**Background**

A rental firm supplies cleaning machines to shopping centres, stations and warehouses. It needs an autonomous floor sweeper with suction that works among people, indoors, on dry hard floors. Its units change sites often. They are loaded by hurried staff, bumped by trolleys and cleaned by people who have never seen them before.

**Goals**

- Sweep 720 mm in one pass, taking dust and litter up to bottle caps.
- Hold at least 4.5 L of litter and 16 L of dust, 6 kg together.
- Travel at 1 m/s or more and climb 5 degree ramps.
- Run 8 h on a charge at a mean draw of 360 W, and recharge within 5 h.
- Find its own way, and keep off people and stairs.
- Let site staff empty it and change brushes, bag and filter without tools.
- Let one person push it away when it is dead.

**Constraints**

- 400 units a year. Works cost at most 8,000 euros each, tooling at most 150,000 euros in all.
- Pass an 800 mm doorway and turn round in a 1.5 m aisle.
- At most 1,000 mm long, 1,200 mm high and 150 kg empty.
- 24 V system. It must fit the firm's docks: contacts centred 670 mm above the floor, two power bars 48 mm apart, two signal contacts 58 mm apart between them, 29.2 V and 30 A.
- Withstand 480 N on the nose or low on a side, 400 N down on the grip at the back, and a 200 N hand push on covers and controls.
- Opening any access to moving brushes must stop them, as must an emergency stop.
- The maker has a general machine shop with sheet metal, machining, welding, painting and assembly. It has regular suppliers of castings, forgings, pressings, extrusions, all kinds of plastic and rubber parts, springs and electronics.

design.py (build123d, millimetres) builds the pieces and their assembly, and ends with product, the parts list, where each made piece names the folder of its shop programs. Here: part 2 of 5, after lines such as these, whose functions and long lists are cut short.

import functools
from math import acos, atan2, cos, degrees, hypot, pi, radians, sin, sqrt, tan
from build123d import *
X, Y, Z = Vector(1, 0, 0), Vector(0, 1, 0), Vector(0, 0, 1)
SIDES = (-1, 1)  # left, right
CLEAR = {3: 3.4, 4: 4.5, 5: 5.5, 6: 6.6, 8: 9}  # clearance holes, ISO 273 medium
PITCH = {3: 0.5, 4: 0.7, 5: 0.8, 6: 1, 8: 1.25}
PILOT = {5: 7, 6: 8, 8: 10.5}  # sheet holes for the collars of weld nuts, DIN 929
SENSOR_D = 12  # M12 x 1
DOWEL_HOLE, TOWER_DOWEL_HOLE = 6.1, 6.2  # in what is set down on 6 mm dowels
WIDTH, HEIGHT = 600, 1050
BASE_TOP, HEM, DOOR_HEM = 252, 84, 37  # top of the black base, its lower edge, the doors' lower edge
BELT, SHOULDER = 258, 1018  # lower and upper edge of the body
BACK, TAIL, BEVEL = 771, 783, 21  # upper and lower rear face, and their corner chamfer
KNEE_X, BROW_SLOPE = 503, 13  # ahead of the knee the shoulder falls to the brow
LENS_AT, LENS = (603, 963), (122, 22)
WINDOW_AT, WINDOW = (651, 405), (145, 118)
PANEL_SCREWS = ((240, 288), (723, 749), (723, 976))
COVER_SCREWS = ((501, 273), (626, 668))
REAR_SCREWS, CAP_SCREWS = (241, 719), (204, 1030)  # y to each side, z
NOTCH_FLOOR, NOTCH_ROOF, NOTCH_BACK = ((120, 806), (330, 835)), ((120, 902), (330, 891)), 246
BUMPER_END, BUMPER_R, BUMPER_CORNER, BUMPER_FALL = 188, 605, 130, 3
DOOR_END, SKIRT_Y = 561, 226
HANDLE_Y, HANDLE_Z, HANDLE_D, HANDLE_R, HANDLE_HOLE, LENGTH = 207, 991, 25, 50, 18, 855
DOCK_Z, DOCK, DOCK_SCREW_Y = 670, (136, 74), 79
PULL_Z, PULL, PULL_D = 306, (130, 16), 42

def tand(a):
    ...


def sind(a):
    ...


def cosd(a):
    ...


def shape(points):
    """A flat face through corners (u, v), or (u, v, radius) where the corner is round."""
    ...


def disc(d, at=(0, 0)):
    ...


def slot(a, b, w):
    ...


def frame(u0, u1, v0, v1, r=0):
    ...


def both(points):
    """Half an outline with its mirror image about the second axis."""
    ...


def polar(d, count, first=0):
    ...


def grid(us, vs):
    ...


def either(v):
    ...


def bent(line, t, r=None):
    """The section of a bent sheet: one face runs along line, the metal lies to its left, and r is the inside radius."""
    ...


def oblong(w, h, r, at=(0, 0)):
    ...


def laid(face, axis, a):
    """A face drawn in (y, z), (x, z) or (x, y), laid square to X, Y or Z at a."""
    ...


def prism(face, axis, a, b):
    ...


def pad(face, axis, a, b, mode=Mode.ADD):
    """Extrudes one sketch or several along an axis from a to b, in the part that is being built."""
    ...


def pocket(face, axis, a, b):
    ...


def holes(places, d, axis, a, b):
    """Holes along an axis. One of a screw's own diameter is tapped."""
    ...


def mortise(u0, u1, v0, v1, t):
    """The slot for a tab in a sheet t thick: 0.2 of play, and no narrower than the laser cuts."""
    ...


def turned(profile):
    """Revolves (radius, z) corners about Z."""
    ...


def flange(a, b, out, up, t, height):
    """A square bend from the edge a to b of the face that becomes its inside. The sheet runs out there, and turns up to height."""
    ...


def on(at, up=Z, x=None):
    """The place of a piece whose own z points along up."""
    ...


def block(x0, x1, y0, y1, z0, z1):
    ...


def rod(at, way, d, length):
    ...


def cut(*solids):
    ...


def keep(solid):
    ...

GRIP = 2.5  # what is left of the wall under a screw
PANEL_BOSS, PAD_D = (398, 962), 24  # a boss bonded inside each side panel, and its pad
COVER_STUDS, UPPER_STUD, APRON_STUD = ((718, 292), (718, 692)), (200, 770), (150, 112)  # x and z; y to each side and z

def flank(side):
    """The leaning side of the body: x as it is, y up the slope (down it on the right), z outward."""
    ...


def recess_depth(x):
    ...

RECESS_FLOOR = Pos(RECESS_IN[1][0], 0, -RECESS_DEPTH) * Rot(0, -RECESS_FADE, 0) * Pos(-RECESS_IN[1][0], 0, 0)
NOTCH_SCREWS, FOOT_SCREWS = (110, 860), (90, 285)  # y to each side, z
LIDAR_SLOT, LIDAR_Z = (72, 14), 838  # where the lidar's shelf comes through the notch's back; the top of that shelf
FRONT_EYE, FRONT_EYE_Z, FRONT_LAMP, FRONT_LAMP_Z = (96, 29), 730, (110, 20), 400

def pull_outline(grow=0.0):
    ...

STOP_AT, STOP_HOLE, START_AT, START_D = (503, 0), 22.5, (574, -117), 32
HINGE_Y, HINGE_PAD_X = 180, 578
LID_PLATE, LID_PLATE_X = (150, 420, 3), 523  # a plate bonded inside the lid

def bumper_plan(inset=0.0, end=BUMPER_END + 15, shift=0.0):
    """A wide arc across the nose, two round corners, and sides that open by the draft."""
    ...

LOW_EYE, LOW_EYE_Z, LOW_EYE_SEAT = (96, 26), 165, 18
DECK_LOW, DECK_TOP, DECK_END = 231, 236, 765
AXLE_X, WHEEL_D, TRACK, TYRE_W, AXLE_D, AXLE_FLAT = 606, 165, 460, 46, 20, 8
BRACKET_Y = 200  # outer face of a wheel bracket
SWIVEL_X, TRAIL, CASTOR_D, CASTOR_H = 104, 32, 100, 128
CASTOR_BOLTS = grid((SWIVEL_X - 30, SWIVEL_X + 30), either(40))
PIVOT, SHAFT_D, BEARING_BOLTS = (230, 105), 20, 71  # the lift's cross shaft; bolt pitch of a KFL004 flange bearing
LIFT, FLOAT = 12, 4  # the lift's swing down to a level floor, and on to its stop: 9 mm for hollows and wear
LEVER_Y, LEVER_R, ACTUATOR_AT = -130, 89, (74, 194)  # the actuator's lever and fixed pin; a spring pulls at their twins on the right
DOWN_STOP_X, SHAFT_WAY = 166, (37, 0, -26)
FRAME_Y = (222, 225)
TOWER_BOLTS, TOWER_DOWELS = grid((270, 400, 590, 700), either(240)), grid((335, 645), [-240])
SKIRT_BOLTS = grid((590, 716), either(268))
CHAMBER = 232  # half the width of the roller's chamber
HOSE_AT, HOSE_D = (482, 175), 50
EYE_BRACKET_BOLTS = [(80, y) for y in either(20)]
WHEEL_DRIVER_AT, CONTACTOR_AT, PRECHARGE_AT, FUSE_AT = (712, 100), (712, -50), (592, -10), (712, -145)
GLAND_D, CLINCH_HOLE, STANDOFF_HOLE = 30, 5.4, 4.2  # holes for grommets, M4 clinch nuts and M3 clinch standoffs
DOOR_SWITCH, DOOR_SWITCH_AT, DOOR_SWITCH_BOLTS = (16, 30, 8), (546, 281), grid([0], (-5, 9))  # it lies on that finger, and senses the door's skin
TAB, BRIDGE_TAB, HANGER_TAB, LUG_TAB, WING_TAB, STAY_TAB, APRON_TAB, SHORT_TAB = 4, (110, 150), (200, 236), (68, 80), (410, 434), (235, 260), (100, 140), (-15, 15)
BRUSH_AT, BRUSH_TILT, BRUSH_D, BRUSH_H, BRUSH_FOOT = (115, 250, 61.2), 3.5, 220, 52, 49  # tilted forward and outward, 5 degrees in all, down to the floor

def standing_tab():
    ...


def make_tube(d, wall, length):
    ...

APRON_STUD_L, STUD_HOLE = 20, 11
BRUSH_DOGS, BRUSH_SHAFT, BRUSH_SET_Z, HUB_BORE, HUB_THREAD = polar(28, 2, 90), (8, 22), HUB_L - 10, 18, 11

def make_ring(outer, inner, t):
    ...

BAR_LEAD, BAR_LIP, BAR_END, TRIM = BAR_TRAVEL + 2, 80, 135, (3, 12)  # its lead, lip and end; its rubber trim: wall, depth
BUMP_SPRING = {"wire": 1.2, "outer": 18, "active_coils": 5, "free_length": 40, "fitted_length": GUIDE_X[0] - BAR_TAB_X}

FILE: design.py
def make_bump_spring():
    return make_tube(BUMP_SPRING["outer"], BUMP_SPRING["wire"], BUMP_SPRING["fitted_length"])


CAMERA, CAMERA_BOLT = (90, 25, 25), 22.5  # a depth camera: wide, high, deep; its two M3 holes, each side of the middle
LOW_EYE_X = LOW_EYE_SEAT - 1


def make_low_eye_bracket():
    back = LOW_EYE_X + CAMERA[2]
    with BuildPart() as bracket:
        pad(bent([(92, DECK_LOW), (back, DECK_LOW), (back, LOW_EYE_Z - 12)], 3), Y, -32, 32)
        holes(EYE_BRACKET_BOLTS, CLINCH_HOLE, Z, DECK_LOW - 4, DECK_LOW + 1)
        holes([(y, LOW_EYE_Z) for y in either(CAMERA_BOLT)], CLEAR[3], X, back - 1, back + 4)
    return bracket.part


# ---------------------------------------------------------------- roller deck, drawn as it sweeps
ROLLER, ROLLER_D, ROLLER_L, CORE = (365, 58.5), 120, 460, (70, 60)  # the deck rests on the bristles, which give 1.5 and sweep a stripe of 27
CHEEK_Y = (233, 236)
BELT_CENTRES, BELT_ANGLE, PULLEYS, BELT_PITCH = 128, 30.5, (14, 42), 5  # belt HTD 400-5M-15
BELT_FRAME = Pos(ROLLER) * Rot(0, 0, BELT_ANGLE)  # on the cheek: from the roller, y toward the motor
MOTOR_BOLTS, HOUSING_BOLTS = polar(42, 4, 45), polar(47, 4, 45)
GUARD_BOLTS = ((-44, 75), (44, 75))
IDLER_DOWELS, IDLER_KNOB = ((288, 70), (424, 122)), (365, 140)
HOOD = ((297, 38), (297, 101), (334, 142), (392, 172), (383, 191))  # its outer face; the last leg swings past the chute's lip
BAFFLE = ((427, 38), (427, 88), (439, 116))  # its face toward the roller
FLAP_BOLTS, FLAP_Z, FLAP_HEMS = [(y, 50) for y in (-210, -105, 0, 105, 210)], 58, (8, 1)
RAISED, RAISED_FROM_STOP = (Pos(PIVOT[0], 0, PIVOT[1]) * Rot(0, -a, 0) * Pos(-PIVOT[0], 0, -PIVOT[1]) for a in (LIFT, LIFT + FLOAT))  # the deck is lifted for travel


def on_belt_frame(points):
    return [tuple((BELT_FRAME * Pos(p)).position)[:2] for p in points]


def cheek_outline(top):
    """Its top falls away to the rear, clear of the tower's screws when the actuator ends its pull short."""
    x, z = PIVOT
    return shape([(x - 19, z - 17, 17), (268, z - 22, 20), (286, 15, 6), (425, 22, 4), (438, 50, 10), (438, 172, 6), (382, 195, 6), *top, (x - 19, z + 19, 17)])


def make_drive_cheek():
    """The right arm of the roller deck; it carries the motor in slots that tension the belt."""
    with BuildPart() as cheek:
        pad(cheek_outline([(335, 187, 10), (318, 204, 20), (266, 204, 28), (262, 130, 15)]), Y, *CHEEK_Y)
        low, high = CHEEK_Y[0] - 1, CHEEK_Y[1] + 1
        holes([PIVOT], SHAFT_D + 0.2, Y, low, high)
        holes([ROLLER], 36.2, Y, low, high)
        holes([(ROLLER[0] + u, ROLLER[1] + v) for u, v in HOUSING_BOLTS], CLEAR[4], Y, low, high)
        pocket([slot(*on_belt_frame([(u, BELT_CENTRES + v + way) for way in (-2.5, 1)]), w) for (u, v), w in (((0, 0), 25.5), *((p, CLEAR[4]) for p in MOTOR_BOLTS))], Y, low, high)
        holes(on_belt_frame(GUARD_BOLTS), CLINCH_HOLE, Y, low, high)
    return cheek.part


def make_idler_cheek():
    """The left arm; the roller slides out through its opening."""
    with BuildPart() as cheek:
        pad(cheek_outline([(310, 152, 40)]), Y, -CHEEK_Y[1], -CHEEK_Y[0])
        low, high = -CHEEK_Y[1] - 1, -CHEEK_Y[0] + 1
        pocket([slot(ROLLER, (ROLLER[0], -40), ROLLER_D + 3), frame(400, 450, 0, 36)], Y, low, high)
        holes([PIVOT], SHAFT_D + 0.2, Y, low, high)
        holes(IDLER_DOWELS, 6, Y, low, high)
        holes([IDLER_KNOB], PILOT[6], Y, low, high)
    return cheek.part


def make_idler_plate():
    with BuildPart() as plate:
        pad(shape([(290, 15, 8), (422, 22, 8), (435, 50, 10), (435, 134, 12), (365, 155, 20), (300, 125, 20), (276, 70, 20)]), Y, -CHEEK_Y[1] - 3, -CHEEK_Y[1])
        low, high = -CHEEK_Y[1] - 4, -CHEEK_Y[1] + 1
        holes([ROLLER], 36.2, Y, low, high)
        holes([(ROLLER[0] + u, ROLLER[1] + v) for u, v in HOUSING_BOLTS], CLEAR[4], Y, low, high)
        holes(IDLER_DOWELS, 6.3, Y, low, high)
        holes([IDLER_KNOB], CLEAR[6], Y, low, high)
    return plate.part


SHAFT_HALF, JOURNAL = 280, (19.95, 28)
SHAFT_END = [(9, SHAFT_HALF), (JOURNAL[0] / 2, SHAFT_HALF - 1), (JOURNAL[0] / 2, SHAFT_HALF - JOURNAL[1]), (SHAFT_D / 2, SHAFT_HALF - JOURNAL[1])]
CROSS_SHAFT = [(0, SHAFT_HALF), *SHAFT_END, *((r, -z) for r, z in SHAFT_END[::-1]), (0, -SHAFT_HALF)]


def make_cross_shaft():
    with BuildPart() as shaft:
        turned(CROSS_SHAFT)
    return shaft.part


LEVER_PIN = (PIVOT[0] + LEVER_R * sind((LIFT + FLOAT) / 2), PIVOT[1] + LEVER_R * cosd((LIFT + FLOAT) / 2))
TAIL_TOP, LEVER_SLOT = PIVOT[1] + 6, 14


def make_lift_lever():
    """Drawn with its tail on the down stop. The actuator pulls at the front end of the slot, and with its rod run out the deck floats."""
    (x, z), (px, pz) = PIVOT, LEVER_PIN
    with BuildPart() as lever:
        pad(shape([(DOWN_STOP_X - 9, TAIL_TOP, 3), (DOWN_STOP_X - 9, z - 8, 3), (x + 19, z - 21, 17), (px + LEVER_SLOT + 10, pz + 9, 8), (px - 9, pz + 9, 8), (x - 17, TAIL_TOP, 12)]), Y, -3, 3)
        holes([PIVOT], SHAFT_D + 0.2, Y, -4, 4)
        pocket(slot(LEVER_PIN, (px + LEVER_SLOT, pz - 1), 6.2), Y, -4, 4)
    return lever.part


# The deck's weight would put 63 N on the bristles; this spring leaves about 25.
DECK_SPRING_X = ACTUATOR_AT[0] + 9
DECK_SPRING = {"wire": 2, "outer": 20, "active_coils": 34, "free_length": 72, "fitted_length": 124}


def make_deck_spring():
    return make_tube(DECK_SPRING["outer"], DECK_SPRING["wire"], DECK_SPRING["fitted_length"])


def make_hood():
    with BuildPart() as hood:
        pad(bent(HOOD[::-1], 2), Y, -CHEEK_Y[0], CHEEK_Y[0])
        holes(FLAP_BOLTS, CLINCH_HOLE, X, HOOD[0][0] - 1, HOOD[0][0] + 3)
    return hood.part


def make_baffle():
    with BuildPart() as baffle:
        pad(bent(BAFFLE[::-1], 2), Y, -CHEEK_Y[0], CHEEK_Y[0])
        holes(FLAP_BOLTS, CLINCH_HOLE, X, BAFFLE[0][0] - 1, BAFFLE[0][0] + 3)
    return baffle.part


def make_flap(hem):
    """2 mm rubber, from its clamp strip down to hem."""
    with BuildPart() as flap:
        pad(frame(-CHAMBER, CHAMBER, hem, FLAP_Z, 2), X, 0, 2)
        holes(FLAP_BOLTS, CLEAR[4], X, 0, 2)
    return flap.part


def make_clamp_strip():
    with BuildPart() as strip:
        pad(frame(-225, 225, 42, FLAP_Z, 2), X, 0, 2)
        holes(FLAP_BOLTS, CLEAR[4], X, 0, 2)
    return strip.part


def make_strip(long, wide, t):
    with BuildPart() as strip:
        pad(oblong(long, wide, 2), Z, 0, t)
    return strip.part


def lip_place(a, b, reach, over=0):
    """A sealing lip lies on the sheet that ends from a to b, or on its far face by over, and stands out past its edge."""
    way = Vector(b[0] - a[0], 0, b[1] - a[1]).normalized()
    return on(Vector(b[0], 0, b[1]) + way * (reach - LIP[1] / 2), way.cross(Y), Y) * Pos(0, 0, over)


LIP, DOOR_SKIRT, DOOR_SKIRT_AT = (2 * CHAMBER - 8, 32, 2), (120, 30, 3), (363, 46)
LID_BUFFER, LID_BUFFER_X, LED_STRIP = (80, 8, 4), 558, (100, 12, 2)
# A bearing unit has z from the cheek's inner face toward the roller.
BEARING = (12, 32, 10)  # 6201
SEAT_Z, PLUG_Z, PLUG_TIP, PIN_Z = (3, 23), (8, 31, 50), 70, 41
HOUSING = [(13.5, -2.5), (17.5, -2.5), (18, -2), (18, 0), (28, 0), (28, 6), (20, 6), (20, 26.5), (19.5, 27), (16.5, 27), (16, 26.5), (16, SEAT_Z[0]), (13.5, SEAT_Z[0])]
CLIP_GROOVE = (33.7, 1.3)  # DIN 472, 32
PLUG = [(22, PLUG_Z[0]), (29.8, PLUG_Z[0]), (29.8, PLUG_Z[2] - 3), (20, PLUG_TIP), (6, PLUG_TIP), (6, PLUG_Z[1]), (22, PLUG_Z[1])]
LUG_PIN, IDLER_PIN = 65, 55
PULLEY_Z, KEY, KEY_Z, KEY_FLOOR = (-25, -7), (4, 14), -13, 3.5


def make_bearing_housing():
    with BuildPart() as housing:
        turned(HOUSING)
        holes([(0, 0)], CLIP_GROOVE[0], Z, SEAT_Z[1], SEAT_Z[1] + CLIP_GROOVE[1])
        holes(HOUSING_BOLTS, 4, Z, 0, 6)
    return housing.part


def make_roller_plug():
    """Its cone picks up a roller that hangs 10 low, and its cup keeps hair from the bearings. On the right, the cross pin's ends are the lugs that drive."""
    with BuildPart() as plug:
        turned(PLUG)
        holes([(0, PIN_Z)], 4, X, -31, 31)
    return plug.part


def spindle_profile(start, shift):
    r, end = 5.995, PLUG_Z[2] + shift
    return [(0, start), (r - 0.5, start), (r, start + 0.5), (r, SEAT_Z[1]), (8, SEAT_Z[1]), (8, PLUG_Z[1] + shift), (r, PLUG_Z[1] + shift), (r, end - 0.5), (r - 0.5, end), (0, end)]


SPINDLES = {"drive": (PULLEY_Z[0] + 0.5, 0), "idler": (SEAT_Z[0] + 0.5, 3)}  # where it starts; how far its plug is moved in


def make_spindle(kind):
    start, shift = SPINDLES[kind]
    with BuildPart() as spindle:
        turned(spindle_profile(start, shift))
        holes([(0, 0)], 5, Z, start, start + 12)
        holes([(0, PIN_Z + shift)], 4, X, -7, 7)
        if kind == "drive":
            pocket(slot((0, KEY_Z - 5), (0, KEY_Z + 5), KEY[0]), X, KEY_FLOOR, 7)  # DIN 6885, 2.5 deep
    return spindle.part


def belt_outline(big, small):
    """Round both pulleys, in the belt's frame."""
    a = acos((big - small) / BELT_CENTRES)
    p, q = Vector(big * sin(a), big * cos(a)), Vector(small * sin(a), BELT_CENTRES + small * cos(a))
    m, n = Vector(-p.X, p.Y), Vector(-q.X, q.Y)
    return Face(Wire([Edge.make_line(p, q), Edge.make_three_point_arc(q, (0, BELT_CENTRES + small), n), Edge.make_line(n, m), Edge.make_three_point_arc(m, (0, -big), p)]))


GUARD_H, GUARD_WALL, GUARD_EAR = 34, 2, 3


def guard_form(wall=0.0):
    with BuildPart() as form:
        loft([Pos(0, 0, z) * belt_outline(41.5 - wall - z * tand(1.5), 29 - wall - z * tand(1.5)) for z in (0, GUARD_H - wall)], ruled=True)
        fillet(form.edges().group_by(Axis.Z)[-1], 3 - wall)
        if not wall:
            pad(slot(*GUARD_BOLTS, 12), Z, 0, GUARD_EAR)
    return form.part


def make_belt_guard():
    with BuildPart() as guard:
        add(guard_form())
        cut(guard_form(GUARD_WALL))
        holes(GUARD_BOLTS, CLEAR[4], Z, 0, GUARD_EAR)
    return guard.part


# ---------------------------------------------------------------- tower: a weldment of side frames, shelf and beams
REAR_POST, BEAM = 30, 5  # the beams' thickness
TOWER_FRONT, TOWER_BACK, TOWER_TOP, FRONT_BEAM_X = 205, BACK - GRIP - REAR_POST - BEAM, 1000, 293
SHELF_Z, BOARD_X = 580, 633  # the shelf's top; the rear face of the electrics' plate
BOX_X, BOX_Y, BOX_TOP, BOX_WALL = (366, 612), (-215, 130), 950, 8
BOX_MID = (sum(BOX_X) / 2, sum(BOX_Y) / 2)
BOX_KNOBS = [(BOX_MID[0] + x, BOX_MID[1]) for x in either(109)]
FAN_AT, FAN_D, FAN_H, FAN_EYE, MUFFLER = (530, -40), 130, 112, 50, (160, 3, 123)
FAN_BOLTS = [(FAN_AT[0] + x, FAN_AT[1] + y) for x, y in polar(174, 3, 0)]
# The box's floor is screwed down at its corners and all round the fan's seal, so that suction cannot lift it there.
BOX_BOLTS = [*((BOX_MID[0] + x, BOX_MID[1] + y) for x, y in grid(either(100), either(145))), *((FAN_AT[0] + x, FAN_AT[1] + y) for x, y in polar(122, 6, 30))]
VACUUM_AT = (420, 640)  # a switch in the box's right wall
FAN_GASKET, FAN_CUSHION = (80, FAN_EYE, 10), (52, 36, 6)  # the cushion is bonded on both faces, and keeps the fan from turning
INLET_Z, ELBOW_BOLTS = 890, polar(72, 3, 90)
ISOLATOR_AT, SOCKET_AT, ISOLATOR_BOLT = (625, 402), (688, 399), 28
ISOLATOR_BOLTS = [(ISOLATOR_AT[0] + u, ISOLATOR_AT[1] + v) for u, v in grid(either(ISOLATOR_BOLT), either(ISOLATOR_BOLT))]
SWITCH_BOX_BOLTS = [(712, 362), (712, 448), (592, 450)]
STRAP_X, STRAP_Z = 99, (268, 302)
LIDAR_X, LIDAR_D, LIDAR_H, LIDAR_BOLT = 194, 92, 54, 22
SHELF_BOLTS, SHELF_DOWELS = [(323, y) for y in either(18)], [(x, 0) for x in (308, 338)]
BEAM_BOLTS = [(y, FRONT_EYE_Z + 14) for y in either(20)]
HINGE_AXIS, HINGE_BEAM_X, HINGE_BOLTS = (640, 1034), (682, 726), [(706, s * HINGE_Y + y) for s in SIDES for y in either(13)]
DOCK_POSTS, DOCK_RAILS = grid(either(DOCK_SCREW_Y), either(28)), ((630, 654), (686, 710))  # the contact block stands on the middle beam's two rails
PANEL_SOCKET_AT, PANEL_SOCKET_D = (680, 748), 16
# Shelf and electrics' plate have tabs in the frames, and the frames have tabs in the beams; a pin through frame and strap sets that for welding.
SHELF_TABS, PLATE_TABS, FRAME_TAB, STRAP_PIN = ((400, 430), (570, 600)), ((520, 550), (880, 910)), 2.5, (216, 285)
FRONT_TAB, REAR_TABS, TOP_TAB = (750, 780), {"middle": (655, 685), "top": (966, 986)}, (694, 714)
# what is screwed to the deck and to the electrics' plate: place, and the span of its two screws across the robot
DECK_UNITS = {"Wheel driver": (WHEEL_DRIVER_AT, 162), "Contactor": (CONTACTOR_AT, 68), "Precharge contactor": (PRECHARGE_AT, 68), "Main fuse": (FUSE_AT, 70)}
PLATE_UNITS = {"Computer": ((-100, 885), 192), "Network unit": ((115, 885), 122), "Converter": ((-140, 545), 112), "Brush driver": ((0, 545), 112), "Roller driver": ((140, 545), 112),
               "Charge fuse": ((-150, 608), 70), "Charge diode": ((-30, 608), 92), "Safety relay": ((125, 608), 112)}
BOARDS, BOARD, BOARD_HOLES = {"Controller": (100, 710), "Distribution board": (-100, 710)}, (140, 100, 1.6), grid(either(65), either(45))
BOARD_PLUGS = {"Distribution board": {"J1": (-42, 36), "J2": (36, 36), **{f"J{3 + k}": (x, -30) for k, x in enumerate((-42, -10, 14, 36, 54))}},
               "Controller": {**{f"J{1 + k}": (x, -42) for k, x in enumerate((-54.5, -45, -30.5, -14, -1.5, 10, 21.5, 33, 44.5, 54.7))}, **{f"J{11 + k}": (x, 42) for k, x in enumerate((-52, -36, -18, -4, 24, 48))}}}
PLATE_GLANDS, BEAM_GLAND_Z = ((190, 800),), 785


def make_side_frame(side=-1):
    inner, outer = FRAME_Y
    with BuildPart() as plate:
        pad(shape([(TOWER_FRONT, DECK_TOP + 6), (TOWER_BACK, DECK_TOP + 6), (TOWER_BACK, TOWER_TOP), (KNEE_X, TOWER_TOP, 30), (FRONT_BEAM_X, 953, 10), (FRONT_BEAM_X, 690, 30), (TOWER_FRONT, 330, 30)]), Y, -outer, -inner)
        pad([frame(FRONT_BEAM_X - TAB, FRONT_BEAM_X + 1, *FRONT_TAB), *(frame(TOWER_BACK - 1, TOWER_BACK + TAB, *zs) for zs in REAR_TABS.values()), frame(*TOP_TAB, TOWER_TOP - 1, TOWER_TOP + TAB)], Y, -outer, -inner)
        flange((TOWER_FRONT + 25, -outer, DECK_TOP + 6), (TOWER_BACK, -outer, DECK_TOP + 6), -Z, -Y, 3, 27)
        holes([p for p in TOWER_BOLTS if p[1] < 0], CLEAR[8], Z, DECK_TOP - 1, DECK_TOP + 4)
        low, high = -outer - 1, -inner + 1
        pocket([shape([(262, 320, 20), (555, 320, 20), (555, 540, 20), (312, 540, 20)]), frame(335, 585, 615, 925, 25), frame(655, 705, 775, 945, 20), frame(655, 705, 500, 675, 20)], Y, low, high)
        pocket([*(mortise(*xs, SHELF_Z - 2, SHELF_Z, 3) for xs in SHELF_TABS), *(mortise(BOARD_X - 2, BOARD_X, *zs, 3) for zs in PLATE_TABS)], Y, low, high)
        holes([*PANEL_SCREWS, *COVER_SCREWS], PILOT[5], Y, low, high)
        holes([PANEL_BOSS, STRAP_PIN], CLEAR[5], Y, low, high)
        holes(COVER_STUDS, STUD_HOLE, Y, low, high)
        holes([PANEL_SOCKET_AT], PANEL_SOCKET_D + 0.3, Y, low, high)
        if side < 0:
            holes(SWITCH_BOX_BOLTS + ISOLATOR_BOLTS, CLINCH_HOLE, Y, low, high)
            pocket([disc(54, ISOLATOR_AT), disc(36, SOCKET_AT)], Y, low, high)
            holes(TOWER_DOWELS, TOWER_DOWEL_HOLE, Z, DECK_TOP - 1, DECK_TOP + 4)
        else:
            mirror(about=Plane.XZ, mode=Mode.REPLACE)
    return plate.part


def frame_mortises(a, b):
    """A beam's two slots for the frames' tabs, drawn across the robot."""
    return [mortise(s * FRAME_Y[0], s * FRAME_Y[1], a, b, BEAM) for s in SIDES]


def make_shelf():
    with BuildPart() as shelf:
        pad(bent([(BOARD_X - 2, SHELF_Z), (BOX_X[0] - 8, SHELF_Z), (BOX_X[0] - 8, SHELF_Z - 20)], 2), Y, -FRAME_Y[0], FRAME_Y[0])
        pad([frame(*xs, *either(FRAME_Y[0] + FRAME_TAB)) for xs in SHELF_TABS], Z, SHELF_Z - 2, SHELF_Z)
        low, high = SHELF_Z - 3, SHELF_Z + 1
        holes([FAN_AT], FAN_GASKET[0] + 4, Z, low, high)
        holes([HOSE_AT], HOSE_D + 14, Z, low, high)
        holes(BOX_BOLTS, CLEAR[5], Z, low, high)
        holes(FAN_BOLTS, PILOT[5], Z, low, high)
    return shelf.part


def make_electrics_plate():
    with BuildPart() as plate:
        pad([frame(*either(FRAME_Y[0]), 490, 960), *(frame(*either(FRAME_Y[0] + FRAME_TAB), *zs) for zs in PLATE_TABS)], X, BOARD_X - 2, BOARD_X)
        low, high = BOARD_X - 3, BOARD_X + 1
        holes([(y + u, z) for (y, z), span in PLATE_UNITS.values() for u in either(span / 2)], CLINCH_HOLE, X, low, high)
        holes([(y + u, z + v) for y, z in BOARDS.values() for u, v in BOARD_HOLES], STANDOFF_HOLE, X, low, high)
        holes(PLATE_GLANDS, GLAND_D, X, low, high)
        holes([(y, COVER_SCREWS[1][1]) for y in either(FRAME_Y[0])], 24, X, low, high)  # round the frames' weld nuts
    return plate.part


def make_front_beam():
    x, (y, z) = FRONT_BEAM_X, NOTCH_SCREWS
    edge = LIDAR_Z - 3 * BEAM
    with BuildPart() as beam:
        pad(shape(both([(FRAME_Y[1] + 6, 730, 4), (FRAME_Y[1] + 6, 800, 4), (y + 22, 800, 10), (y + 14, z + 14, 8), (y - 14, z + 14, 8), (y - 22, edge, 6)])), X, x - BEAM, x)
        flange((x, -36, edge), (x, 36, edge), Z, X, BEAM, 54)
        holes([(u, z) for u in either(y)] + BEAM_BOLTS, 5, X, x - BEAM, x)
        holes(SHELF_BOLTS, CLEAR[5], Z, edge, LIDAR_Z)
        holes(SHELF_DOWELS, 6, Z, edge, LIDAR_Z)  # reamed
        pocket(frame_mortises(*FRONT_TAB), X, x - BEAM, x)
        holes([(0, BEAM_GLAND_Z)], GLAND_D, X, x - BEAM, x)
    return beam.part


def make_lidar_shelf():
    with BuildPart() as shelf:
        r = LIDAR_D / 2 + 1
        side = [(LIDAR_X - r, r, r), (NOTCH_BACK - 6, r, 10), (NOTCH_BACK - 6, 29, 3), (347, 29, 5)]
        pad(shape([*side, *((x, -y, c) for x, y, c in side[::-1])]), Z, LIDAR_Z - BEAM, LIDAR_Z)
        holes([(LIDAR_X + u, v) for u, v in polar(2 * LIDAR_BOLT, 3)], CLEAR[4], Z, LIDAR_Z - BEAM, LIDAR_Z)
        holes(SHELF_BOLTS, 5, Z, LIDAR_Z - BEAM, LIDAR_Z)
        holes(SHELF_DOWELS, DOWEL_HOLE, Z, LIDAR_Z - BEAM, LIDAR_Z)
    return shelf.part


FRONT_EYE_X = 160


def make_front_eye_bracket():
    """An arm from the front beam, on which the forward camera stands."""
    x, z = FRONT_BEAM_X - BEAM, FRONT_EYE_Z - CAMERA[1] / 2
    with BuildPart() as bracket:
        pad(bent([(FRONT_EYE_X + 12, z - 3), (x, z - 3), (x, BEAM_BOLTS[0][1] + 12)], 3), Y, -32, 32)
        holes(BEAM_BOLTS, CLEAR[5], X, x - 4, x + 1)
        holes([(FRONT_EYE_X + 19, y) for y in either(CAMERA_BOLT)], CLEAR[3], Z, z - 4, z + 1)
    return bracket.part


def make_nose_strap():
    y = FRAME_Y[1]
    line = [(TOWER_FRONT + 22, -y), (168, -y), (STRAP_X + BEAM, -150), (STRAP_X + BEAM, 150), (168, y), (TOWER_FRONT + 22, y)]
    with BuildPart() as strap:
        pad(bent(line, BEAM), Z, *STRAP_Z)
        holes([(u, FOOT_SCREWS[1]) for u in either(FOOT_SCREWS[0])], 5, X, STRAP_X, STRAP_X + BEAM)
        holes([STRAP_PIN], CLEAR[5], Y, -WIDTH, WIDTH)
    return strap.part


def make_top_beam():
    y, z = CAP_SCREWS
    with BuildPart() as beam:
        pad(shape(both([(FRAME_Y[1] + 6, 958, 4), (FRAME_Y[1] + 6, TOWER_TOP + 8, 4), (y + 9, z + 9, 6), (y - 11, z + 9, 6), (y - 30, TOWER_TOP + 8, 10)])), X, TOWER_BACK, TOWER_BACK + BEAM)
        holes([(u, HANDLE_Z) for u in either(HANDLE_Y)], CLEAR[8], X, TOWER_BACK, TOWER_BACK + BEAM)
        pocket(frame_mortises(*REAR_TABS["top"]), X, TOWER_BACK, TOWER_BACK + BEAM)
        holes([(u, z) for u in either(y)], 5, X, TOWER_BACK, TOWER_BACK + BEAM)
    return beam.part


def make_middle_beam():
    """Takes the dock's push, and holds both rear covers at their seam."""
    (y, z), (ear, top), (low, high), edge = REAR_SCREWS, UPPER_STUD, DOCK_RAILS, FRAME_Y[1] + 6
    side = [(edge, low[0], 4), (edge, z - 20, 6), (y + 9, z - 9, 6), (y + 9, z + 9, 6), (ear + 14, top + 14, 8), (ear - 14, top + 14, 8), (ear - 14, high[1], 8)]
    with BuildPart() as beam:
        pad(shape(both(side)), X, TOWER_BACK, TOWER_BACK + BEAM)
        pocket([frame(*either(ear - 14), low[1], high[0], 8), *frame_mortises(*REAR_TABS["middle"])], X, TOWER_BACK, TOWER_BACK + BEAM)
        holes([*((u, z) for u in either(y)), *((u, DOCK_Z + v) for u, v in DOCK_POSTS)], 5, X, TOWER_BACK, TOWER_BACK + BEAM)
        holes([(u, top) for u in either(ear)], STUD_HOLE, X, TOWER_BACK, TOWER_BACK + BEAM)
    return beam.part


def make_hinge_beam():
    with BuildPart() as beam:
        pad(frame(*HINGE_BEAM_X, *either(FRAME_Y[1] + 6), 4), Z, TOWER_TOP, TOWER_TOP + BEAM)
        pocket([mortise(*TOP_TAB, s * FRAME_Y[0], s * FRAME_Y[1], BEAM) for s in SIDES], Z, TOWER_TOP, TOWER_TOP + BEAM)
        holes(HINGE_BOLTS, 5, Z, TOWER_TOP, TOWER_TOP + BEAM)
    return beam.part


HANDLE_START, BUSH_NOSE = BACK + 4, 8
BUSH_LENGTH = HANDLE_START - TOWER_BACK - BEAM
HANDLE_BUSH = [(CLEAR[8] / 2, 0), (HANDLE_D / 2, 0), (HANDLE_D / 2, REAR_POST), (BUSH_NOSE, REAR_POST), (BUSH_NOSE, BUSH_LENGTH), (CLEAR[8] / 2, BUSH_LENGTH)]
HANDLE_PLUG = [(0, 0), (HANDLE_D / 2, 0), (HANDLE_D / 2, 3), (HANDLE_D / 2 - 2.1, 3), (HANDLE_D / 2 - 2.1, 17), (HANDLE_D / 2 - 3, 18), (0, 18)]
COLLAR = [(BUSH_NOSE + 0.25, 0), (19.5, 0), (19.5, 2.5), (18, 4), (BUSH_NOSE + 0.25, 4)]


def make_handle_bush():
    """Its nose passes through the cover and the collar, so that the handle is clamped steel on steel."""
    with BuildPart() as bush:
        turned(HANDLE_BUSH)
    return bush.part


def make_handle():
    x = LENGTH - HANDLE_D / 2
    with BuildPart() as handle:
        with BuildLine():
            FilletPolyline((HANDLE_START + 3, -HANDLE_Y, 0), (x, -HANDLE_Y, 0), (x, HANDLE_Y, 0), (HANDLE_START + 3, HANDLE_Y, 0), radius=HANDLE_R)
        with BuildSketch(Plane((HANDLE_START + 3, -HANDLE_Y, 0), z_dir=X)):
            Circle(HANDLE_D / 2)
            Circle(HANDLE_D / 2 - 2, mode=Mode.SUBTRACT)
        sweep()
    return handle.part


def make_handle_plug():
    with BuildPart() as plug:
        turned(HANDLE_PLUG)
        holes([(0, 0)], 8, Z, 0, 18)
    return plug.part


def make_handle_collar():
    with BuildPart() as collar:
        turned(COLLAR)
    return collar.part


# ---------------------------------------------------------------- suction
BOX_MOUTH, BOX_RIBS, FILTER_SEAT, INSERT_HOLE, ELBOW_GASKET = (202, 301), (700, 810), 49, 7, (88, HOSE_D, 3)
FILTER_LEAD = (2, 30)  # the cone that leads the filter's O-ring into its seat: depth and angle


@functools.cache
def box_form(wall=0.0):
    """Two beads run round it, and stiffen its walls against 25 kPa when the hose is blocked."""
    rows = [(z + s * (reach + 0.41 * wall), deep + wall) for z in BOX_RIBS for s, reach, deep in ((-1, 22, 0), (-1, 12, 10), (1, 12, 10), (1, 22, 0))]
    with BuildPart() as form:
        loft([Pos(0, 0, z) * frame(BOX_X[0] + inset, BOX_X[1] - inset, BOX_Y[0] + inset, BOX_Y[1] - inset, 22 - inset) for z, inset in [(SHELF_Z + wall, wall), *rows, (BOX_TOP - wall, wall)]], ruled=True)
        fillet(form.edges().group_by(Axis.Z)[0] + form.edges().group_by(Axis.Z)[-1], 10 - wall)
    return form.part


def filter_mouth(above):
    """The lead-in cone's diameter, at a height above the box's floor."""
    return FILTER_SEAT + 2 * (FILTER_LEAD[0] + above) * tand(FILTER_LEAD[1])

def make_bag_box():
    with BuildPart() as box:
        add(box_form())
        cut(box_form(BOX_WALL))
        top, floor, side = (BOX_TOP - BOX_WALL - 1, BOX_TOP), (SHELF_Z, SHELF_Z + BOX_WALL + 1), (BOX_Y[1] - BOX_WALL - 1, BOX_Y[1])
        pocket(oblong(*BOX_MOUTH, 10, BOX_MID), Z, *top)
        holes(BOX_KNOBS, INSERT_HOLE, Z, *top)
        holes([FAN_AT], FILTER_SEAT, Z, *floor)
        cut(Pos(*FAN_AT, SHELF_Z + BOX_WALL - FILTER_LEAD[0]) * Solid.make_cone(FILTER_SEAT / 2, filter_mouth(1) / 2, FILTER_LEAD[0] + 1))
        holes(BOX_BOLTS, INSERT_HOLE, Z, *floor)
        holes([(HOSE_AT[0], INLET_Z)], HOSE_D + 0.5, Y, *side)
        holes([VACUUM_AT], SENSOR_D, Y, *side)
        holes([(HOSE_AT[0] + u, INLET_Z + v) for u, v in ELBOW_BOLTS], INSERT_HOLE, Y, *side)
    return box.part


def make_elbow_gasket():
    with BuildPart() as gasket:
        add(make_ring(*ELBOW_GASKET))
        holes(ELBOW_BOLTS, CLEAR[5], Z, 0, ELBOW_GASKET[2])
    return gasket.part


BOX_LID = (BOX_X[1] - BOX_X[0] - 8, BOX_Y[1] - BOX_Y[0] - 8)


def make_box_lid():
    with BuildPart() as lid:
        pad(oblong(*BOX_LID, 18, BOX_MID), Z, 0, 4)
        holes(BOX_KNOBS, CLEAR[5], Z, 0, 4)
    return lid.part


def make_box_gasket():
    with BuildPart() as gasket:
        pad(oblong(*BOX_LID, 18, BOX_MID), Z, 0, 4)
        pocket(oblong(*BOX_MOUTH, 10, BOX_MID), Z, 0, 4)
        holes(BOX_KNOBS, 5.5, Z, 0, 4)
    return gasket.part


def make_muffler():
    return make_tube(*MUFFLER)


def make_muffler_plate():
    """Presses the fan up against the bag box, until the muffler meets the shelf; the air leaves by the ring of holes."""
    with BuildPart() as plate:
        pad([disc(MUFFLER[0] + 4), *(slot((0, 0), p, 18) for p in polar(174, 3))], Z, -3, 0)
        holes(polar(174, 3), CLEAR[5], Z, -3, 0)
        holes(polar(112, 8, 22.5), 22, Z, -3, 0)
        holes([(0, 0)], 36, Z, -3, 0)
    return plate.part


# ---------------------------------------------------------------- doors, skirts and fittings
SHEET, LATCH_X, LATCH_Z, LATCH_W, LATCH_DEPTH = 1.5, (486, 655), 193, 42, 24
SIDE, SKIRT_POST = WIDTH / 2, 14
RETURN_Z = DECK_TOP + SKIRT_POST - SHEET  # where a door's or skirt's top edge begins to turn in
KEEPER_X, LATCH_PIVOT, LATCH_RIVETS, RIVET_HOLE = 530, (630, 290), (596, 612), 3.2


def make_door(side=-1):
    front, back, top = BUMPER_END + 2, DOOR_END - 0.5, RETURN_Z
    with BuildPart() as door:
        pad(shape([(front, HEM - 2), (238, DOOR_HEM, 35), (back, DOOR_HEM), (back, top), (front, top)]), Y, -SIDE, SHEET - SIDE)
        flange((front, SHEET - SIDE, top), (back, SHEET - SIDE, top), Z, Y, SHEET, 15)
        pocket(frame(LATCH_X[0], DOOR_END + 20, LATCH_Z - LATCH_W / 2, LATCH_Z + LATCH_W / 2, 4), Y, -SIDE - 1, -SIDE + 2)
        if side > 0:
            mirror(about=Plane.XZ, mode=Mode.REPLACE)  # the right side
    return door.part


TRAY_KEEPER = (40, 44, 20)


def make_tray_keeper():
    """A foam pad in the left door. Squeezed by 5.5 against the tray's pull, it keeps a short or a long moulding on its end stop."""
    return make_strip(*TRAY_KEEPER)


def make_skirt(side=-1):
    front, top, corner = DOOR_END + 1, RETURN_Z, TAIL - 28
    with BuildPart() as skirt:
        pad(bent([(front, -SIDE), (corner, -SIDE), (TAIL, 28 - SIDE), (TAIL, -SKIRT_Y)], SHEET), Z, DOOR_HEM, BASE_TOP)
        pocket([shape([(654, DOOR_HEM), (713, HEM), (800, HEM), (800, 0), (654, 0)]), frame(front - 1, corner - 10, top, BELT), frame(front - 20, LATCH_X[1], LATCH_Z - LATCH_W / 2, LATCH_Z + LATCH_W / 2, 4)], Y, -SIDE - 1, 0)
        flange((front, SHEET - SIDE, top), (corner - 12, SHEET - SIDE, top), Z, Y, SHEET, 40)
        pocket(shape([(corner - 12, 8 - SIDE), (corner - 5, 8 - SIDE), (corner - 5, 44 - SIDE), (corner - 33, 44 - SIDE)]), Z, top, BELT)  # room for the brake's punch
        holes([p for p in SKIRT_BOLTS if p[1] < 0], CLEAR[5], Z, top, BELT)
        if side > 0:
            mirror(about=Plane.XZ, mode=Mode.REPLACE)
    return skirt.part


def make_latch_pocket(length, rivets):
    """Welded behind the notch of a door or skirt: x from its closed end, z outward from its floor."""
    w, wall = LATCH_W / 2 - SHEET, LATCH_DEPTH - SHEET
    with BuildPart() as well:
        pad(frame(SHEET, length, -w, w), Z, -SHEET, 0)
        for s in SIDES:
            flange((SHEET + 0.5, s * w, 0), (length, s * w, 0), s * Y, Z, SHEET, wall)
        flange((SHEET, 0.5 - w, 0), (SHEET, w - 0.5, 0), -X, Z, SHEET, wall)
        holes(rivets, RIVET_HOLE, Z, -SHEET, 0)
    return well.part


DOOR_POCKET = (DOOR_END - 0.5 - LATCH_X[0], [(KEEPER_X - 16 - LATCH_X[0], y) for y in either(6)])
SKIRT_POCKET = (LATCH_X[1] - DOOR_END - 1, [(LATCH_X[1] - x, 0) for x in LATCH_RIVETS])


LID_STUDS = [(HINGE_PAD_X + 12 * k, s * HINGE_Y + 15 * k) for s in SIDES for k in SIDES]
LID_PLATE_Z = HEIGHT - GRIP - LID_PLATE[2]


def make_lid_plate():
    """Carries the hinges' friction and a blow on the stop button, which the formed lid alone would not."""
    with BuildPart() as plate:
        pad(oblong(*LID_PLATE[:2], 8, (LID_PLATE_X, 0)), Z, 0, LID_PLATE[2])
        holes([STOP_AT], STOP_HOLE, Z, 0, LID_PLATE[2])
        holes([START_AT], START_D + 1, Z, 0, LID_PLATE[2])
        holes(LID_STUDS, 4, Z, 0, LID_PLATE[2])  # plain, for clinch studs
    return plate.part


def make_light_lens():
    with BuildPart() as lens:
        pad(slot(*[(u, 0) for u in either((LENS[0] - LENS[1]) / 2)], LENS[1] - 0.2), Z, -4, 0)
    return lens.part


# The switch window lies in the floor of the left recess, and swings up about a rod.
WINDOW_FRAME = flank(-1) * RECESS_FLOOR * Pos((RECESS_FLOOR.inverse() * Pos(*WINDOW_AT, -recess_depth(WINDOW_AT[0]))).position)
WINDOW_AXIS, WINDOW_ROD = (WINDOW[1] / 2 - 14, -8.5), (3, WINDOW[0] + 9)  # the axis: up from the middle, and outward


def make_window():
    with BuildPart() as pane:
        pad(frame(1 - WINDOW[0] / 2, WINDOW[0] / 2 - 1, 1 - WINDOW[1] / 2, WINDOW[1] / 2 - 2.5, 5), Z, -3, 0)
    return pane.part


def make_window_lug():
    with BuildPart() as lug:
        pad(shape([(-6, -3 - WINDOW_AXIS[1]), (-6, -4.5, 4), (6, -4.5, 4), (6, -3 - WINDOW_AXIS[1])]), X, -3, 3)
        holes([(0, 0)], 3.3, X, -3, 3)
    return lug.part


def make_window_rod():
    with BuildPart() as pin:
        pad(disc(WINDOW_ROD[0]), Z, *either(WINDOW_ROD[1] / 2))
    return pin.part


LINER_RIM, LINER_WALL = Plane(WINDOW_FRAME).offset(-4.5), 3


def liner_form(wall=0.0):
    at, back = (WINDOW_FRAME.position.X, WINDOW_FRAME.position.Z), -FRAME_Y[1]
    with BuildPart() as form:
        loft([laid(oblong(WINDOW[0] + 2 * grow, WINDOW[1] + 2 * grow, 5 + grow, at), Y, y) for y in (back - wall, -SIDE) for grow in [LINER_WALL - wall + (back - y) * tand(1.5)]], ruled=True)
        if wall:
            fillet(form.edges().group_by(Axis.Y)[-1], wall / 2)
        else:
            split(bisect_by=LINER_RIM, keep=Keep.BOTTOM)
    return form.part


def make_switch_box():
    """Lines the window; its back is screwed to the left frame, under the isolator and the charging socket."""
    back = -FRAME_Y[1]
    with BuildPart() as liner:
        add(liner_form())
        cut(liner_form(LINER_WALL))
        cut(WINDOW_FRAME * rod((-WINDOW[0], *WINDOW_AXIS), X, WINDOW_ROD[0] + 0.1, 2 * WINDOW[0]))
        holes(SWITCH_BOX_BOLTS + ISOLATOR_BOLTS, CLEAR[4], Y, back - 4, back + 1)
        pocket([disc(54, ISOLATOR_AT), disc(24.3, SOCKET_AT)], Y, back - 4, back + 1)
    return liner.part


# The contact block has z outward from the face on which the cover bears, and x across the robot.
DOCK_BLOCK, DOCK_FLANGE, CONTACT_T, CONTACT_SUNK, CONTACT_THREAD = (DOCK[0] + 44, DOCK[1] + 10), 14, 11, 9, 7
DOCK_FACE, TERMINAL_HOLE, DOCK_COUNTERBORE = GRIP - 1, 10, (10, 6)
CONTACTS = {"power": ((124, 16), [(0, v) for v in either(24)], either(40)), "signal": ((50, 10), [(u, 0) for u in either(29)], either(14))}  # size, places, screws
DOCK_PLACE = on((BACK - GRIP, 0, DOCK_Z), X, Y)


def make_contact_block():
    with BuildPart() as holder:
        pad(oblong(*DOCK_BLOCK, 8), Z, -DOCK_FLANGE, 0)
        pad(oblong(DOCK[0] - 1, DOCK[1] - 1, 8), Z, 0, DOCK_FACE)
        for (w, h), places, screws in CONTACTS.values():
            pocket([oblong(w + 0.4, h + 0.4, 3.2, p) for p in places], Z, DOCK_FACE - CONTACT_SUNK, DOCK_FACE)
            holes([(x + u, y) for x, y in places for u in screws], CLEAR[4], Z, -DOCK_FLANGE, 0)
        holes(CONTACTS["power"][1], TERMINAL_HOLE, Z, -DOCK_FLANGE, 0)
        holes([(u, 0) for u in either(DOCK_SCREW_Y)], 5, Z, -DOCK_FLANGE, 0)
        holes(DOCK_POSTS, CLEAR[5], Z, -DOCK_FLANGE, 0)
        holes(DOCK_POSTS, DOCK_COUNTERBORE[0], Z, -DOCK_COUNTERBORE[1], 0)
    return holder.part


def make_contact(kind):
    size, _, screws = CONTACTS[kind]
    with BuildPart() as contact:
        pad(oblong(*size, 3), Z, 0, CONTACT_T)
        holes([(u, 0) for u in screws], 4, Z, 0, CONTACT_THREAD)
        if kind == "power":
            holes([(0, 0)], 5, Z, 0, CONTACT_THREAD)  # for a brass post, so that the cable's lug is clamped on metal
    return contact.part


# The T-handle in the back releases both brakes. Its cup stands on the deck, and the cover comes off over it.
PULL_PLACE, PULL_BAR, CUP_DEPTH, RELEASE_D, RELEASE_TRAVEL = on((TAIL - GRIP, 0, PULL_Z), X, Y), (8, 115), 26, 14, 25
RELEASE_X = (TAIL - GRIP - CUP_DEPTH - 5, TAIL - GRIP - CUP_DEPTH)


def cup_form():
    with BuildPart() as form:
        pad(oblong(PULL[0] + 16, PULL_D + 12, 8), Z, -2, 0)
        loft([Pos(0, 0, z) * pull_outline(2 + z * tand(1.5)) for z in (-2, -CUP_DEPTH)], ruled=True)
        fillet([e for f in form.faces().filter_by(Plane.XY) for root in f.inner_wires() for e in root.edges()], 1)
    return form.part


def make_pull_cup():
    with BuildPart() as cup:
        add(cup_form())
        room = loft([Pos(0, 0, z) * pull_outline(z * tand(1.5)) for z in (0, 2 - CUP_DEPTH)], ruled=True, mode=Mode.PRIVATE).solid()
        cut(room.fillet(1, room.faces().sort_by(Axis.Z)[0].edges()))
        holes([(0, 0)], RELEASE_D + 0.4, Z, -CUP_DEPTH, 0)
    return cup.part


def make_release_bracket():
    with BuildPart() as bracket:
        pad([shape(both([(24, DECK_TOP), (24, PULL_Z + 20, 12)])), standing_tab()], X, *RELEASE_X)
        holes([(0, PULL_Z)], RELEASE_D + 0.4, X, *RELEASE_X)
    return bracket.part


def make_board():
    with BuildPart() as board:
        pad(oblong(*BOARD[:2], 0), Z, 0, BOARD[2])
        holes(BOARD_HOLES, 3.2, Z, 0, BOARD[2])
    return board.part


# ---------------------------------------------------------------- bought parts, to their catalogue sizes
def thread(male, d, a, b, pitch=None):
    return {"male": male, "d": d, "pitch": pitch or PITCH[d], "from": list(a), "to": list(b)}


@functools.cache
def make_screw(standard, d, length):
    """The origin is under the head, and the shank points to -z."""
    tip = [(0, -length), (0.38 * d, -length), (d / 2, 0.12 * d - length), (d / 2, 0)]
    with BuildPart() as screw:
        if standard == "ISO4762":
            r = {3: 2.75, 4: 3.5, 5: 4.25, 6: 5, 8: 6.5}[d]
            turned([*tip, (r, 0), (r, 0.9 * d), (0.9 * r, d), (0, d)])
            pocket(shape(polar(0.9 * d, 6)), Z, 0.45 * d, d)
        elif standard == "ISO7380":
            r = {3: 2.85, 4: 3.8, 5: 4.75, 6: 5.25, 8: 7}[d]
            turned([*tip, (r, 0), (r, 0.08 * d), (0.72 * r, 0.42 * d, 0.5 * d), (0.4 * r, 0.55 * d), (0, 0.55 * d)])
            pocket(shape(polar(0.69 * d, 6)), Z, 0.22 * d, d)
        elif standard == "ISO4017":
            turned([*tip, (0, 0)])
            pad(shape(polar(15, 6)), Z, 0, 5.3)
        else:
            turned([*tip, (0, 0)])
            if standard == "ISO4026":
                pocket(shape(polar(0.57 * d, 6)), Z, -0.5 * d, 0)
    return screw.part


def make_nut(d, across, height):
    with BuildPart() as nut:
        pad(shape(polar(across / cosd(30), 6)), Z, 0, height)
        holes([(0, 0)], d, Z, 0, height)
    return nut.part


def make_lock_nut(d):
    across, body, height = {4: (7, 3.2, 5), 5: (8, 4.7, 6.2)}[d]
    with BuildPart() as nut:
        add(make_nut(d, across, body))
        turned([(d / 2, body), (0.47 * across, body), (0.4 * across, height), (d / 2, height)])
    return nut.part


WELD_NUT = {5: (9, 4), 6: (10, 5), 8: (14, 6.5)}  # DIN 929: across flats, height
RIVET = [(0, -5.3), (2.6, -5.1, 1.4), (2.6, -3.5), (1.5, -3.5), (1.5, 0), (2.6, 0), (2.6, 1.6, 1.4), (0, 1.8)]


def make_weld_nut(d):
    with BuildPart() as nut:
        add(make_nut(d, *WELD_NUT[d]))
        turned([(d / 2 + 0.2, 0), (PILOT[d] / 2 - 0.05, 0), (PILOT[d] / 2 - 0.05, -0.8), (d / 2 + 0.2, -0.8)])
    return nut.part


def make_post(length, d=5, stud=8, across=10):
    """A hexagon standoff, with a stud below z = 0 and a tapped hole in its top."""
    with BuildPart() as post:
        pad(shape(polar(across / cosd(30), 6)), Z, 0, length)
        pad(disc(d), Z, -stud, 0)
        holes([(0, 0)], d, Z, length - min(12, length - 2), length)
    return post.part


def post_spec(length, d=5, stud=8, material="steel", finish="zinc steel"):
    return {"bought": f"{material} hexagon standoff M{d} x {length:g}, male-female", "material": material, "finish": finish,
            "threads": [thread(True, d, (0, 0, 0), (0, 0, -stud)), thread(False, d, (0, 0, length), (0, 0, length - min(12, length - 2)))]}


def make_boss(length):
    with BuildPart() as boss:
        turned([(0, 0), (11, 0), (11, 1.5), (5, 1.5), (5, length), (0, length)])
        holes([(0, 0)], 5, Z, length - 12, length)
    return boss.part


def make_round(profile):
    with BuildPart() as piece:
        turned(profile)
    return piece.part


def make_grommet(t, hole=GLAND_D, bore=GLAND_D - 6):
    r = hole / 2
    return make_round([(bore / 2, -2), (r + 1.2, -2), (r + 1.2, 0), (r, 0), (r, t), (r + 3, t), (r + 3, t + 2), (bore / 2, t + 2)])


STUD_NECK = 6


def make_ball_stud(length, t):
    """From its bonded foot to a sheet t thick, in whose grommet the neck sits."""
    r, ball = STUD_NECK / 2, length + t + 2
    return make_round([(0, 0), (11, 0), (11, 1.5), (5, 1.5), (5, length - 2), (r, length - 2), (r, ball), (r + 0.7, ball + 1), (r + 0.7, ball + 3), (r - 1, ball + 7), (0, ball + 7)])


def make_bar_trim():
    """A rubber channel on the bump bar's edge, about the middle of its thickness; turned over, it serves the left."""
    with BuildPart() as trim:
        pad(bumper_plan(shift=-BAR_LEAD) - bumper_plan(TRIM[1], shift=-BAR_LEAD), Z, *either(1.5 + TRIM[0]))
        pocket(bumper_plan(TRIM[0], shift=-BAR_LEAD), Z, -1.5, 1.5)
        keep(block(-WIDTH, BAR_END, BAR_LIP + 4, WIDTH, -9, 9))
    return trim.part


def make_sensor(length):
    """A threaded barrel; z = 0 is its face."""
    return make_round([(0, 0), (SENSOR_D / 2, 0), (SENSOR_D / 2, length - 6), (4, length), (0, length)])


def make_door_switch():
    with BuildPart() as switch:
        pad(oblong(*DOOR_SWITCH[:2], 1.5), Z, 0, DOOR_SWITCH[2])
        holes(DOOR_SWITCH_BOLTS, CLEAR[3], Z, 0, DOOR_SWITCH[2])
    return switch.part


VACUUM_SWITCH = [(0, -BOX_WALL), (SENSOR_D / 2, -BOX_WALL), (SENSOR_D / 2, 0), (11, 0), (11, 24, 2), (0, 24)]
PANEL_SOCKET = [(0, -14), (PANEL_SOCKET_D / 2, -14), (PANEL_SOCKET_D / 2, 0), (11, 0), (11, 2), (10, 2), (10, 26, 2), (0, 26)]  # with its angled plug in
# The brake release has z outward from the floor of its cup.
RELEASE_SLEEVE = [(4.05, 3), (10, 3), (10, 0), (RELEASE_D / 2, 0), (RELEASE_D / 2, -62), (0, -62), (0, -48), (5.55, -48), (5.55, RELEASE_TRAVEL - 45), (4.05, RELEASE_TRAVEL - 45)]


def make_release_handle():
    (d, length), z = PULL_BAR, CUP_DEPTH - 6
    with BuildPart() as handle:
        pad(disc(d, (0, z)), X, *either(length / 2))
        chamfer(handle.edges().filter_by(GeomType.CIRCLE), 0.8)
        turned([(0, -48), (5.5, -48), (5.5, -45), (4, -45), (4, z - 6), (3, z), (0, z)])
    return handle.part


# A hub motor has z outward from the bracket's face.
TYRE_Z = TRACK / 2 - TYRE_W / 2 - BRACKET_Y
BOWDEN_AT, BOWDEN_R = 6.6, 45  # the brake's release cable enters the axle over the lead; the radius of its bends


def make_hub_stator():
    with BuildPart() as stator:
        turned([(4, -42), (9, -42), (10, -41), (10, 0), (19, 0), (19, TYRE_Z + 5), (54, TYRE_Z + 5), (54, TYRE_Z + 38), (0, TYRE_Z + 38), (0, -30), (4, -30)])
        pocket(frame(-11, 11, -11, -AXLE_FLAT), Z, -42, -4)
        holes([(0, BOWDEN_AT)], 4.2, Z, -42, -30)
    return stator.part


def make_hub_rotor():
    z = TYRE_Z
    return make_round([(19.05, z + 1), (60, z + 1), (62, z), (66, z), (66, z + TYRE_W), (62, z + TYRE_W), (60, z + TYRE_W - 2), (24, z + TYRE_W - 2), (22, z + TYRE_W), (0, z + TYRE_W),
                       (0, z + 38.1), (54.05, z + 38.1), (54.05, z + 4.9), (19.05, z + 4.9)])


def make_tyre():
    return make_round([(66, TYRE_Z), (WHEEL_D / 2, TYRE_Z, 7), (WHEEL_D / 2, TYRE_Z + TYRE_W, 7), (66, TYRE_Z + TYRE_W)])


def make_castor_plate():
    with BuildPart() as plate:
        pad(oblong(82, 102, 8), Z, CASTOR_H - 4, CASTOR_H)
        turned([(0, CASTOR_H - 4), (29, CASTOR_H - 4), (29, CASTOR_H - 12), (8, CASTOR_H - 12), (8, CASTOR_H - 18.1), (14, CASTOR_H - 18.1), (14, CASTOR_H - 21), (0, CASTOR_H - 21)])
        holes([(x - SWIVEL_X, y) for x, y in CASTOR_BOLTS], CLEAR[8], Z, CASTOR_H - 4, CASTOR_H)
    return plate.part


def make_castor_fork():
    z, top = CASTOR_D / 2, CASTOR_H - 12.05
    with BuildPart() as fork:
        pad(disc(62), Z, top - 6, top)
        holes([(0, 0)], 16.1, Z, top - 6, top)
        for s in SIDES:
            pad(shape([(-24, top - 5), (-TRAIL - 13, z - 12, 9), (-TRAIL + 10, z - 12, 9), (22, top - 5)]), Y, s * 19.5 - 1.5, s * 19.5 + 1.5)
        pad(disc(10, (-TRAIL, z)), Y, -25, 25)
    return fork.part


def make_castor_wheel():
    r = CASTOR_D / 2
    return make_round([(5.04, -17.9), (12, -17.9), (12, -12), (36, -12), (38, -16), (r, -16, 7), (r, 16, 7), (38, 16), (36, 12), (12, 12), (12, 17.9), (5.04, 17.9)])


def make_motor_case(d, length, pilot, shaft, bolts, bolt_d):
    """z = 0 is the face that is screwed on; the shaft points to -z."""
    with BuildPart() as case:
        turned([(shaft / 2 + 0.04, -2), (pilot / 2, -2), (pilot / 2, 0), (d / 2, 0), (d / 2, 0.4 * length), (d / 2 - 1, 0.4 * length), (d / 2 - 1, length, 3), (0, length), (0, 30.05), (shaft / 2 + 0.04, 30.05)])
        holes(bolts, bolt_d, Z, 0, 8)
    return case.part


def make_motor_shaft(d, length):
    with BuildPart() as shaft:
        turned([(0, -length), (d / 2 - 0.5, -length), (d / 2, 0.5 - length), (d / 2, 30), (0, 30)])
        pocket(frame(d / 2 - 1, d, -d, d), Z, -length, -6)
    return shaft.part


def make_side_brush():
    # a closed cone that just meets the floor; in use its bracket is set 4 lower, and the tufts bend
    r = BRUSH_D / 2
    with BuildPart() as brush:
        turned([(0, 0), (20, 0), (r, 1 - BRUSH_H), (r - 1, -BRUSH_H), (r - 26, -BRUSH_H), (24, -10), (22, -5), (0, -5)])
        holes(BRUSH_DOGS, 7.5, Z, -5, 0)
        holes([(0, 0)], CLEAR[6], Z, -5, 0)
    return brush.part


def make_roller_brush():
    """Along z: a tube with eight rows of tufts that slant toward the middle. Only the drive end has grooves for the lugs, so it goes in one way; they flare, and turn the plug into line."""
    end, rows, tufts = ROLLER_L / 2, 8, 12
    step = ROLLER_L / tufts
    with BuildPart() as brush:
        pad(disc(CORE[0]), Z, -end, end)
        tip = ROLLER[1] - 0.1  # 60 when free; all tufts are drawn as short as the floor bends them
        tuft = shape([(CORE[0] / 2 - 2, -1.5), (tip, -3.4), (tip, 3.4), (CORE[0] / 2 - 2, 1.5)])
        add([Rot(0, 0, 360 * row / rows + 22.5 + 6 * abs(k - (tufts - 1) / 2)) * prism(tuft, Z, k * step - end + 1, (k + 1) * step - end - 1) for row in range(rows) for k in range(tufts)])
        holes([(0, 0)], CORE[1] - 4, Z, -end, end)
        holes([(0, 0)], CORE[1], Z, -end, PLUG_Z[2] + 2 - CHEEK_Y[0])  # the idler's cone meets this step
        holes([(0, 0)], CORE[1], Z, CHEEK_Y[0] - PLUG_TIP, end)
        lug = CHEEK_Y[0] - PIN_Z
        cut(prism(shape(both([(2.15, lug - 3), (2.15, lug + 8), (31, end)])), X, -CORE[0], CORE[0]) & rod((0, 0, 0), Z, LUG_PIN + 0.6, end))
    return brush.part


def make_circlip():
    with BuildPart() as clip:
        pad(disc(CLIP_GROOVE[0]), Z, 0, 1.2)
        pocket([disc(27.5), frame(-3, 3, 0, 20)], Z, 0, 1.2)
    return clip.part


def pitch_radius(teeth):
    return teeth * BELT_PITCH / pi / 2


def make_pulley(teeth):
    r, (low, high), big = pitch_radius(teeth) - 0.57, PULLEY_Z, teeth > 20
    with BuildPart() as pulley:
        pad(disc(2 * r), Z, low, high)
        holes(polar(2 * r - 1, teeth), 3.1, Z, low + 1, high - 1)
        pad(disc(2 * r + 6), Z, low, low + 1)
        pad(disc(2 * r + 6), Z, high - 1, high)
        if big:
            pad(disc(18), Z, high, SEAT_Z[0])
            pocket([disc(12), frame(0, 7.8, -2, 2)], Z, low, SEAT_Z[0])
        else:
            pad(disc(18), Z, low - 7, low)
            holes([(0, 0)], 8, Z, low - 7, high)
            holes([(0, low - 3.5)], 4, X, 0, 10)
    return pulley.part


def make_belt():
    small, big = (pitch_radius(n) - 0.57 for n in PULLEYS)
    with BuildPart() as belt:
        pad(belt_outline(big + 1.7, small + 1.7), Z, 0, 15)
        pocket(belt_outline(big, small), Z, 0, 15)
    return belt.part


def make_key():
    with BuildPart() as key:
        pad(slot((0, KEY_Z - 5), (0, KEY_Z + 5), KEY[0]), X, KEY_FLOOR, KEY_FLOOR + KEY[0])
    return key.part


def make_flange_housing():
    with BuildPart() as housing:
        pad(shape([(0, -55, 10), (31, 0, 25), (0, 55, 10), (-31, 0, 25)]), Z, 0, 8)
        pad(slot(*[(0, v) for v in either(BEARING_BOLTS / 2)], 19), Z, 0, 8)
        pad(disc(50), Z, 0, 16)
        holes([(0, 0)], 28.06, Z, 0, 16)
        holes([(0, v) for v in either(BEARING_BOLTS / 2)], CLEAR[8], Z, 0, 16)
    return housing.part


COLLAR_SET_Z = 19.5


def make_flange_insert():
    with BuildPart() as ring:
        pad(disc(28), Z, 0.5, 23)
        holes([(0, 0)], SHAFT_D, Z, 0, 23)
        holes([(0, COLLAR_SET_Z)], 4, X, 0, 15)
    return ring.part


def fork_end(x0, x1, at, throat):
    """The clevis at an actuator's end."""
    pad(frame(x0, x1, -8, 8), Y, -8, 8)
    pocket(frame(at - throat, at + throat, -9, 9), Y, -3.5, 3.5)
    holes([(at, 0)], 6.1, Y, -9, 9)


PIN_RAISED = (RAISED_FROM_STOP * Pos(LEVER_PIN[0], 0, LEVER_PIN[1])).position
REACH = hypot(PIN_RAISED.X - ACTUATOR_AT[0], PIN_RAISED.Z - ACTUATOR_AT[1])
STROKE = hypot(LEVER_PIN[0] - ACTUATOR_AT[0], LEVER_PIN[1] - ACTUATOR_AT[1]) - REACH
SWEEPING = round(STROKE * LIFT / (LIFT + FLOAT), 1)  # here a new roller stands on a level floor


def make_actuator_case():
    """Along x from its fixed pin."""
    with BuildPart() as case:
        fork_end(-7, 16, 0, 13)
        pad(slot((0, 0), (33, 0), 36), X, 15, 38)
        pad(disc(22), X, 38, REACH - 37)
        pad(disc(34, (33, 0)), X, 38, 105)
        holes([(0, 0)], 14.1, X, 50, REACH - 37)
    return case.part


def make_actuator_rod():
    with BuildPart() as ram:
        fork_end(REACH - 33, REACH + 7, REACH, 28)  # deep enough for the lever's whole slot
        pad(disc(14), X, 50, REACH - 33)
    return ram.part


def make_e_clip():
    with BuildPart() as clip:
        pad(disc(11), Z, 0, 0.7)
        pocket([disc(5), shape([(0, -2.05), (7, -3.2), (7, 3.2), (0, 2.05)])], Z, 0, 0.7)
    return clip.part


DOWEL = [(0, 0), (2.4, 0), (3, 0.6), (3, 11.4), (2.4, 12), (0, 12)]
CLEVIS_PIN = [(0, -10), (5, -10), (5, -8), (3, -8), (3, 8.1), (2.5, 8.1), (2.5, 8.85), (3, 8.85), (3, 10.5), (0, 10.5)]


def make_knob(d, length):
    return make_round([(0, -length), (d / 2, -length), (d / 2, 0), (7, 0), (7, 6), (13, 8), (13, 16, 2), (0, 16)])
